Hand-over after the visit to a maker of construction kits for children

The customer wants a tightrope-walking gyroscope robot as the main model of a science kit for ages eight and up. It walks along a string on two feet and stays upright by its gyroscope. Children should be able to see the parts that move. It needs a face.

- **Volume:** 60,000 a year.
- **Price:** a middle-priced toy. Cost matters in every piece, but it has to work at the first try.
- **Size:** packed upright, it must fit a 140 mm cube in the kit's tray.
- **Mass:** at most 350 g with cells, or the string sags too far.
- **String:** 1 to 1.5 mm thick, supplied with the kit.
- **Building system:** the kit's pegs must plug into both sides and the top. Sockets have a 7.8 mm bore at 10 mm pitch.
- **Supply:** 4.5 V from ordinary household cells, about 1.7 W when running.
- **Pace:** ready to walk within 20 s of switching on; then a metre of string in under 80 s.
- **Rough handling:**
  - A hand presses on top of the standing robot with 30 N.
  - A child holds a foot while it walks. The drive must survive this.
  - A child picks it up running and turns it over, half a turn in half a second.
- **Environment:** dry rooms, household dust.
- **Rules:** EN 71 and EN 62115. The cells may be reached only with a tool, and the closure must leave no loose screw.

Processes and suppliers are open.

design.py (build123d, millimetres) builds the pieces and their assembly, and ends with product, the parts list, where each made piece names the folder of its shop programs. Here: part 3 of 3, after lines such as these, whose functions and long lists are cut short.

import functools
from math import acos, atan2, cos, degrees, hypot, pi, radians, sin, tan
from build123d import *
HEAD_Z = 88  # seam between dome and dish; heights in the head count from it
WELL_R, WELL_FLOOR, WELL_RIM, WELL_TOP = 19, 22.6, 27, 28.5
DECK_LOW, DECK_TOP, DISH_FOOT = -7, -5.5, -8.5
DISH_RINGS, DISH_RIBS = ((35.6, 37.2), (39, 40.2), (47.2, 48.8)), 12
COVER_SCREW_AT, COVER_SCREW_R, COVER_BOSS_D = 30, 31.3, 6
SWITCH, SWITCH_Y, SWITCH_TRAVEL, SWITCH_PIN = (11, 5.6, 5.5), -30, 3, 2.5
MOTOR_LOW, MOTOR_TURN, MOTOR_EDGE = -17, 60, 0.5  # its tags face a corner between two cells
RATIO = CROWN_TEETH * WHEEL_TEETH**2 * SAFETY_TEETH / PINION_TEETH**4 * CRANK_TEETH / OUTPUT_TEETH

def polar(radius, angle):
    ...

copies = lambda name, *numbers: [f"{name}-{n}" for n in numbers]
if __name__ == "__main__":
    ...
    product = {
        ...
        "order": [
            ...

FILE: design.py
            {"group": "head", "steps": [
                {"put": ["Dish-1"]},
                {"put": ["Insert-1"], "from": [0, 0, 1], "travel": 15},
                {"put": copies("Contact", *range(1, 7)), "from": [0, 0, -1], "travel": 30},
                {"put": ["Switch-1", "Switch knob-1"], "from": [0, 0, 1], "travel": 25},
                {"put": ["Fuse-1"], "from": [0, 0, 1], "travel": 20},
                {"group": "motor", "steps": [{"put": ["Motor-1", "Armature-1"]}, {"put": ["Capacitor-1"], "from": [*polar(1, MOTOR_TURN - 90), 0], "travel": 10}]},
                {"put": ["@motor"], "from": [0, 0, 1], "travel": 40},
                {"put": ["Thermal cutout-1"], "from": [0, 0, 1], "travel": 25},  # bedded on the can in heat-conducting silicone, which is no piece
                {"put": ["Motor cover-1"], "from": [0, 0, 1], "travel": 30},
                {"put": copies("Screw", 1, 2, 3, 4), "from": [0, 0, 1], "travel": 25},
                {"put": ["Pinion-1"], "from": [0, 0, -1], "travel": 12},
                {"group": "rotor", "steps": [
                    {"put": ["Rotor hub-1"]},
                    {"put": ["Rotor carrier-1"], "from": [0, 0, 1], "travel": 25},
                    {"put": ["Weight ring-1"], "from": [0, 0, -1], "travel": 20},
                    {"put": ["Weight ring-2"], "from": [0, 0, -1], "travel": 20},
                    {"put": ["Ring retainer-1"], "from": [0, 0, -1], "travel": 20},
                    {"put": copies("Ring screw", 1, 2, 3), "from": [0, 0, -1], "travel": 25}]},
                {"put": ["@rotor"], "from": [0, 0, 1], "travel": 30},
                {"group": "dome", "steps": [{"put": ["Dome-1"]}, {"put": ["Bush-1"], "from": [0, 0, -1], "travel": 30}]},
                {"put": ["@dome"], "from": [0, 0, 1], "travel": 35},
                {"put": copies("Screw", 5, 6, 7, 8), "from": [0, 0, -1], "travel": 30},
                {"put": copies("Cell", 1, 2, 3), "from": [0, 0, -1], "travel": 30},
                {"put": ["Cell cover-1"], "turn": {"at": [*polar(DISH_RINGS[0][0], COVER_SCREW_AT + 180), HEAD_Z + DISH_FOOT], "axis": [*polar(1, COVER_SCREW_AT + 90), 0], "angle": 25},
                 "path": [[*polar(1.2, COVER_SCREW_AT), -0.4], [0, 0, -30]]},
                {"put": ["Cover screw-1"], "from": [0, 0, -1], "travel": 25}]},
            {"put": ["@head"], "from": [0, 0, 1], "travel": 30},
            {"put": ["Foot-1"], "from": [1, 0, 0], "travel": 30},
            {"put": ["Foot-2"], "from": [-1, 0, 0], "travel": 30},
            {"put": copies("Cap", 1, 3), "from": [1, 0, 0], "travel": 20},
            {"put": copies("Cap", 2, 4), "from": [-1, 0, 0], "travel": 20},
        ],
        "show": [{"move": {"switch": SWITCH_TRAVEL}, "seconds": 0.5},
                 *[{"move": {"flywheel": turn * 360 * RATIO, "neck": nod}, "seconds": 1.1, "steady": True} for turn, nod in enumerate((12, 0, -12, 0, 0), 1)]],
        "spec": {"grams": 280, "volts": 4.5, "watts": 1.7,
                 "loads": [{"on": "Dome-1", "newtons": 30, "way": [0, 0, -1], "at": [0, 0, HEAD_Z + WELL_TOP]}]},  # a hand that presses on the standing robot
    }
